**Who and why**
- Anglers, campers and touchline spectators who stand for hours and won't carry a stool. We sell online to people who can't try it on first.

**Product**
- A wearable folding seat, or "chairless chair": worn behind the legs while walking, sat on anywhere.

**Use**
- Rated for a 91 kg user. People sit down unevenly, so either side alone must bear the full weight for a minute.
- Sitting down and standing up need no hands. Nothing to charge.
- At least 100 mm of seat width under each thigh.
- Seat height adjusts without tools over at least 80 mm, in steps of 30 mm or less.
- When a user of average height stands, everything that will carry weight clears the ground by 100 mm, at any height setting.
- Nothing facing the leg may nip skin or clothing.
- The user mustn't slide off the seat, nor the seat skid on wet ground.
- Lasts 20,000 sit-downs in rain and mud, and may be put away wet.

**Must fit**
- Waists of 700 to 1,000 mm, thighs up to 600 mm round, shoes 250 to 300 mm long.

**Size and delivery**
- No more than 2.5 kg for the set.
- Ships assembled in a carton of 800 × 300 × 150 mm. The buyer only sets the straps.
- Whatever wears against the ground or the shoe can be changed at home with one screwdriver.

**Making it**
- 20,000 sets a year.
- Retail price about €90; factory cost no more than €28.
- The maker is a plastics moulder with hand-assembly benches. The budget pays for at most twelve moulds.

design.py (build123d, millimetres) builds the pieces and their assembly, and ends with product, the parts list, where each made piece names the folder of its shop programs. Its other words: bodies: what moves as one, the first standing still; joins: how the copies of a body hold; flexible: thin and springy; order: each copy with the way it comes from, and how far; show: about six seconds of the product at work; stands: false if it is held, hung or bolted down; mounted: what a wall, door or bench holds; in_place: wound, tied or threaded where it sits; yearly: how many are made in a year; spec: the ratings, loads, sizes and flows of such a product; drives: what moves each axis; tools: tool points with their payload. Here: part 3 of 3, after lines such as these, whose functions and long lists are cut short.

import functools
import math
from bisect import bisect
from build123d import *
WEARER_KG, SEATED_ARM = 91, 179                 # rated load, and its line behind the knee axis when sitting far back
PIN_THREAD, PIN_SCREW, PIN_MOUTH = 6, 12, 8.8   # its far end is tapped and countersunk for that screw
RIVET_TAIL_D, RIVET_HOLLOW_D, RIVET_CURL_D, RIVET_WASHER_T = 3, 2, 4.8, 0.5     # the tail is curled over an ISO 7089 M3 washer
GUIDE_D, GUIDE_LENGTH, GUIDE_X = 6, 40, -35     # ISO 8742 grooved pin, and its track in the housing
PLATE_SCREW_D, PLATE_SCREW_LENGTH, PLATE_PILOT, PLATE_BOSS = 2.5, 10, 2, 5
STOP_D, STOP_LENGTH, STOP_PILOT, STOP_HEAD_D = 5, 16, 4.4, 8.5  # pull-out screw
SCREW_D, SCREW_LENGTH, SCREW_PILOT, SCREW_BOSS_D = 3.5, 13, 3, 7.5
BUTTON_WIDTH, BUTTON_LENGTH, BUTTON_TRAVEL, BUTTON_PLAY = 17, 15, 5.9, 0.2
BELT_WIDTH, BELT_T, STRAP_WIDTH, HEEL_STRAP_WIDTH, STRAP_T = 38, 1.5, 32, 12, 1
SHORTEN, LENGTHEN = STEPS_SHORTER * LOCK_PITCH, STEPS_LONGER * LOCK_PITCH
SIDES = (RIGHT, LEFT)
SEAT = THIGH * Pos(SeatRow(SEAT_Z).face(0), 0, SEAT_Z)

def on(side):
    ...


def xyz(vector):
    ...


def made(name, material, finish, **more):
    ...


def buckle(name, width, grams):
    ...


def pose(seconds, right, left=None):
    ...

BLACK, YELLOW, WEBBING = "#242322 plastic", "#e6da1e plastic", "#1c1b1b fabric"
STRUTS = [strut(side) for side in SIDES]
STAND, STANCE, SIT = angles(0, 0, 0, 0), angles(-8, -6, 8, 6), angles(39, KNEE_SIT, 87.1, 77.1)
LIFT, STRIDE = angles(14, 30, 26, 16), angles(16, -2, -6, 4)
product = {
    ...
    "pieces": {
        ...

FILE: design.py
        **made("Heel strap", "fabric", WEBBING, flexible=True),
        **buckle("Belt", BELT_WIDTH, (11, 5)),
        **buckle("Thigh", STRAP_WIDTH, (7, 4)),
        "Strap adjuster": {"bought": f"tri-glide strap adjuster {STRAP_WIDTH} mm", "material": "acetal (POM)", "finish": BLACK, "grams": 2},
        "Heel adjuster": {"bought": f"ladder lock strap adjuster {HEEL_STRAP_WIDTH} mm", "material": "acetal (POM)", "finish": BLACK, "grams": 1},
        "Cord lock": {"bought": "spring cord lock for 3 mm cord", "material": "acetal (POM)", "finish": BLACK, "grams": 1},
        **{f"{name} keeper": {"bought": f"elastic strap keeper {width} mm", "material": "fabric", "finish": WEBBING, "grams": 1, "flexible": True}
           for name, width in (("Belt", BELT_WIDTH), ("Thigh", STRAP_WIDTH), ("Hanger", STRAP_WIDTH), ("Heel", HEEL_STRAP_WIDTH))},
        "Guide pin": {"bought": f"grooved pin ISO 8742 {GUIDE_D} x {GUIDE_LENGTH}, A1", "material": "stainless steel 304", "finish": "stainless steel", "grams": 9},
        "Rivet washer": {"bought": f"ISO7089 M{RIVET_TAIL_D}", "finish": "stainless steel"},
        "Pin screw": {"bought": f"ISO10642 M{PIN_THREAD}x{PIN_SCREW}", "finish": "stainless steel"},  # with a DIN 267-28 locking patch
        "Stop screw": {"bought": f"thread-forming socket cap screw DIN 7500 E M{STOP_D} x {STOP_LENGTH}", "material": "steel", "finish": "zinc steel", "grams": 4,
                       "threads": [{"male": True, "d": STOP_D, "pitch": -0.8, "from": [0, 0, 0], "to": [0, 0, -STOP_LENGTH]}]},
        "Tip washer": {"bought": f"large washer ISO 7093-1 for M{SCREW_D}", "material": "steel", "finish": "zinc steel", "grams": 0.5},
        "Tip screw": {"bought": f"TAPPING {SCREW_D}x{SCREW_LENGTH}"},
        "Plate screw": {"bought": f"TAPPING {PLATE_SCREW_D}x{PLATE_SCREW_LENGTH}"}},
    "bodies": {**STRUTS[0]["bodies"], **STRUTS[1]["bodies"],
               "harness": ["Waist belt-1", "Belt buckle socket-1", "Belt buckle plug-1", "Belt keeper-1", "Belt keeper-2",
                           "Right hanger-1", "Left hanger-1", "Strap adjuster-1", "Strap adjuster-2", "Hanger keeper-1", "Hanger keeper-2"]},
    # The belt is reeved round the bars of its buckle, where its own pull jams it
    "joins": [["Waist belt-1", "Belt buckle socket-1", "linked"], ["Waist belt-1", "Belt buckle plug-1", "linked"], *STRUTS[0]["joins"], *STRUTS[1]["joins"]],
    # No supply, wire, board or sensor: the only cables are the two elastic shoe cords
    **{key: STRUTS[0][key] + STRUTS[1][key] for key in ("joints", "loops", "stops", "springs", "cables")},
    "order": [*STRUTS[0]["order"], *STRUTS[1]["order"],
              {"put": ["Belt buckle socket-1", "Belt buckle plug-1"]},
              {"put": ["Belt keeper-1", "Belt keeper-2"], "from": [0, 0, 1], "travel": 50},
              {"put": ["Waist belt-1"], "in_place": "threaded"},
              {"put": ["@right strut"], "from": [0, -1, 0], "travel": 200},
              {"put": ["@left strut"], "from": [0, 1, 0], "travel": 200},
              {"put": ["Strap adjuster-1", "Strap adjuster-2", "Hanger keeper-1", "Hanger keeper-2"], "from": [-1, 0, 0], "travel": 30},
              {"put": ["Right hanger-1", "Left hanger-1"], "in_place": "threaded"}],
    "show": [pose(0.3, {"length release": BUTTON_TRAVEL}), pose(0.6, {"telescope": -LENGTHEN}), pose(0.3, {"length release": 0}),
             pose(0.5, STAND, LIFT), pose(0.6, STANCE, STRIDE), pose(0.7, STAND), pose(1.5, SIT), pose(0.9, SIT), pose(1.2, STAND)],
    "drives": [],  # passive: the wearer moves every joint
    "tools": [{"on": f"Thigh shell-{n}", "at": xyz((on(side) * SEAT).position), "payload_kg": WEARER_KG / 2} for n, side in enumerate(SIDES, 1)],
    "stands": False,
    "mounted": ["Heel strap-1"],
    "spec": {"grams": 2050,
             # The whole wearer on one seated strut
             "loads": [{"joint": f"{name} knee", "newton_metres": round(WEARER_KG * 9.81 * SEATED_ARM / 1000)} for name in ("right", "left")]},
}
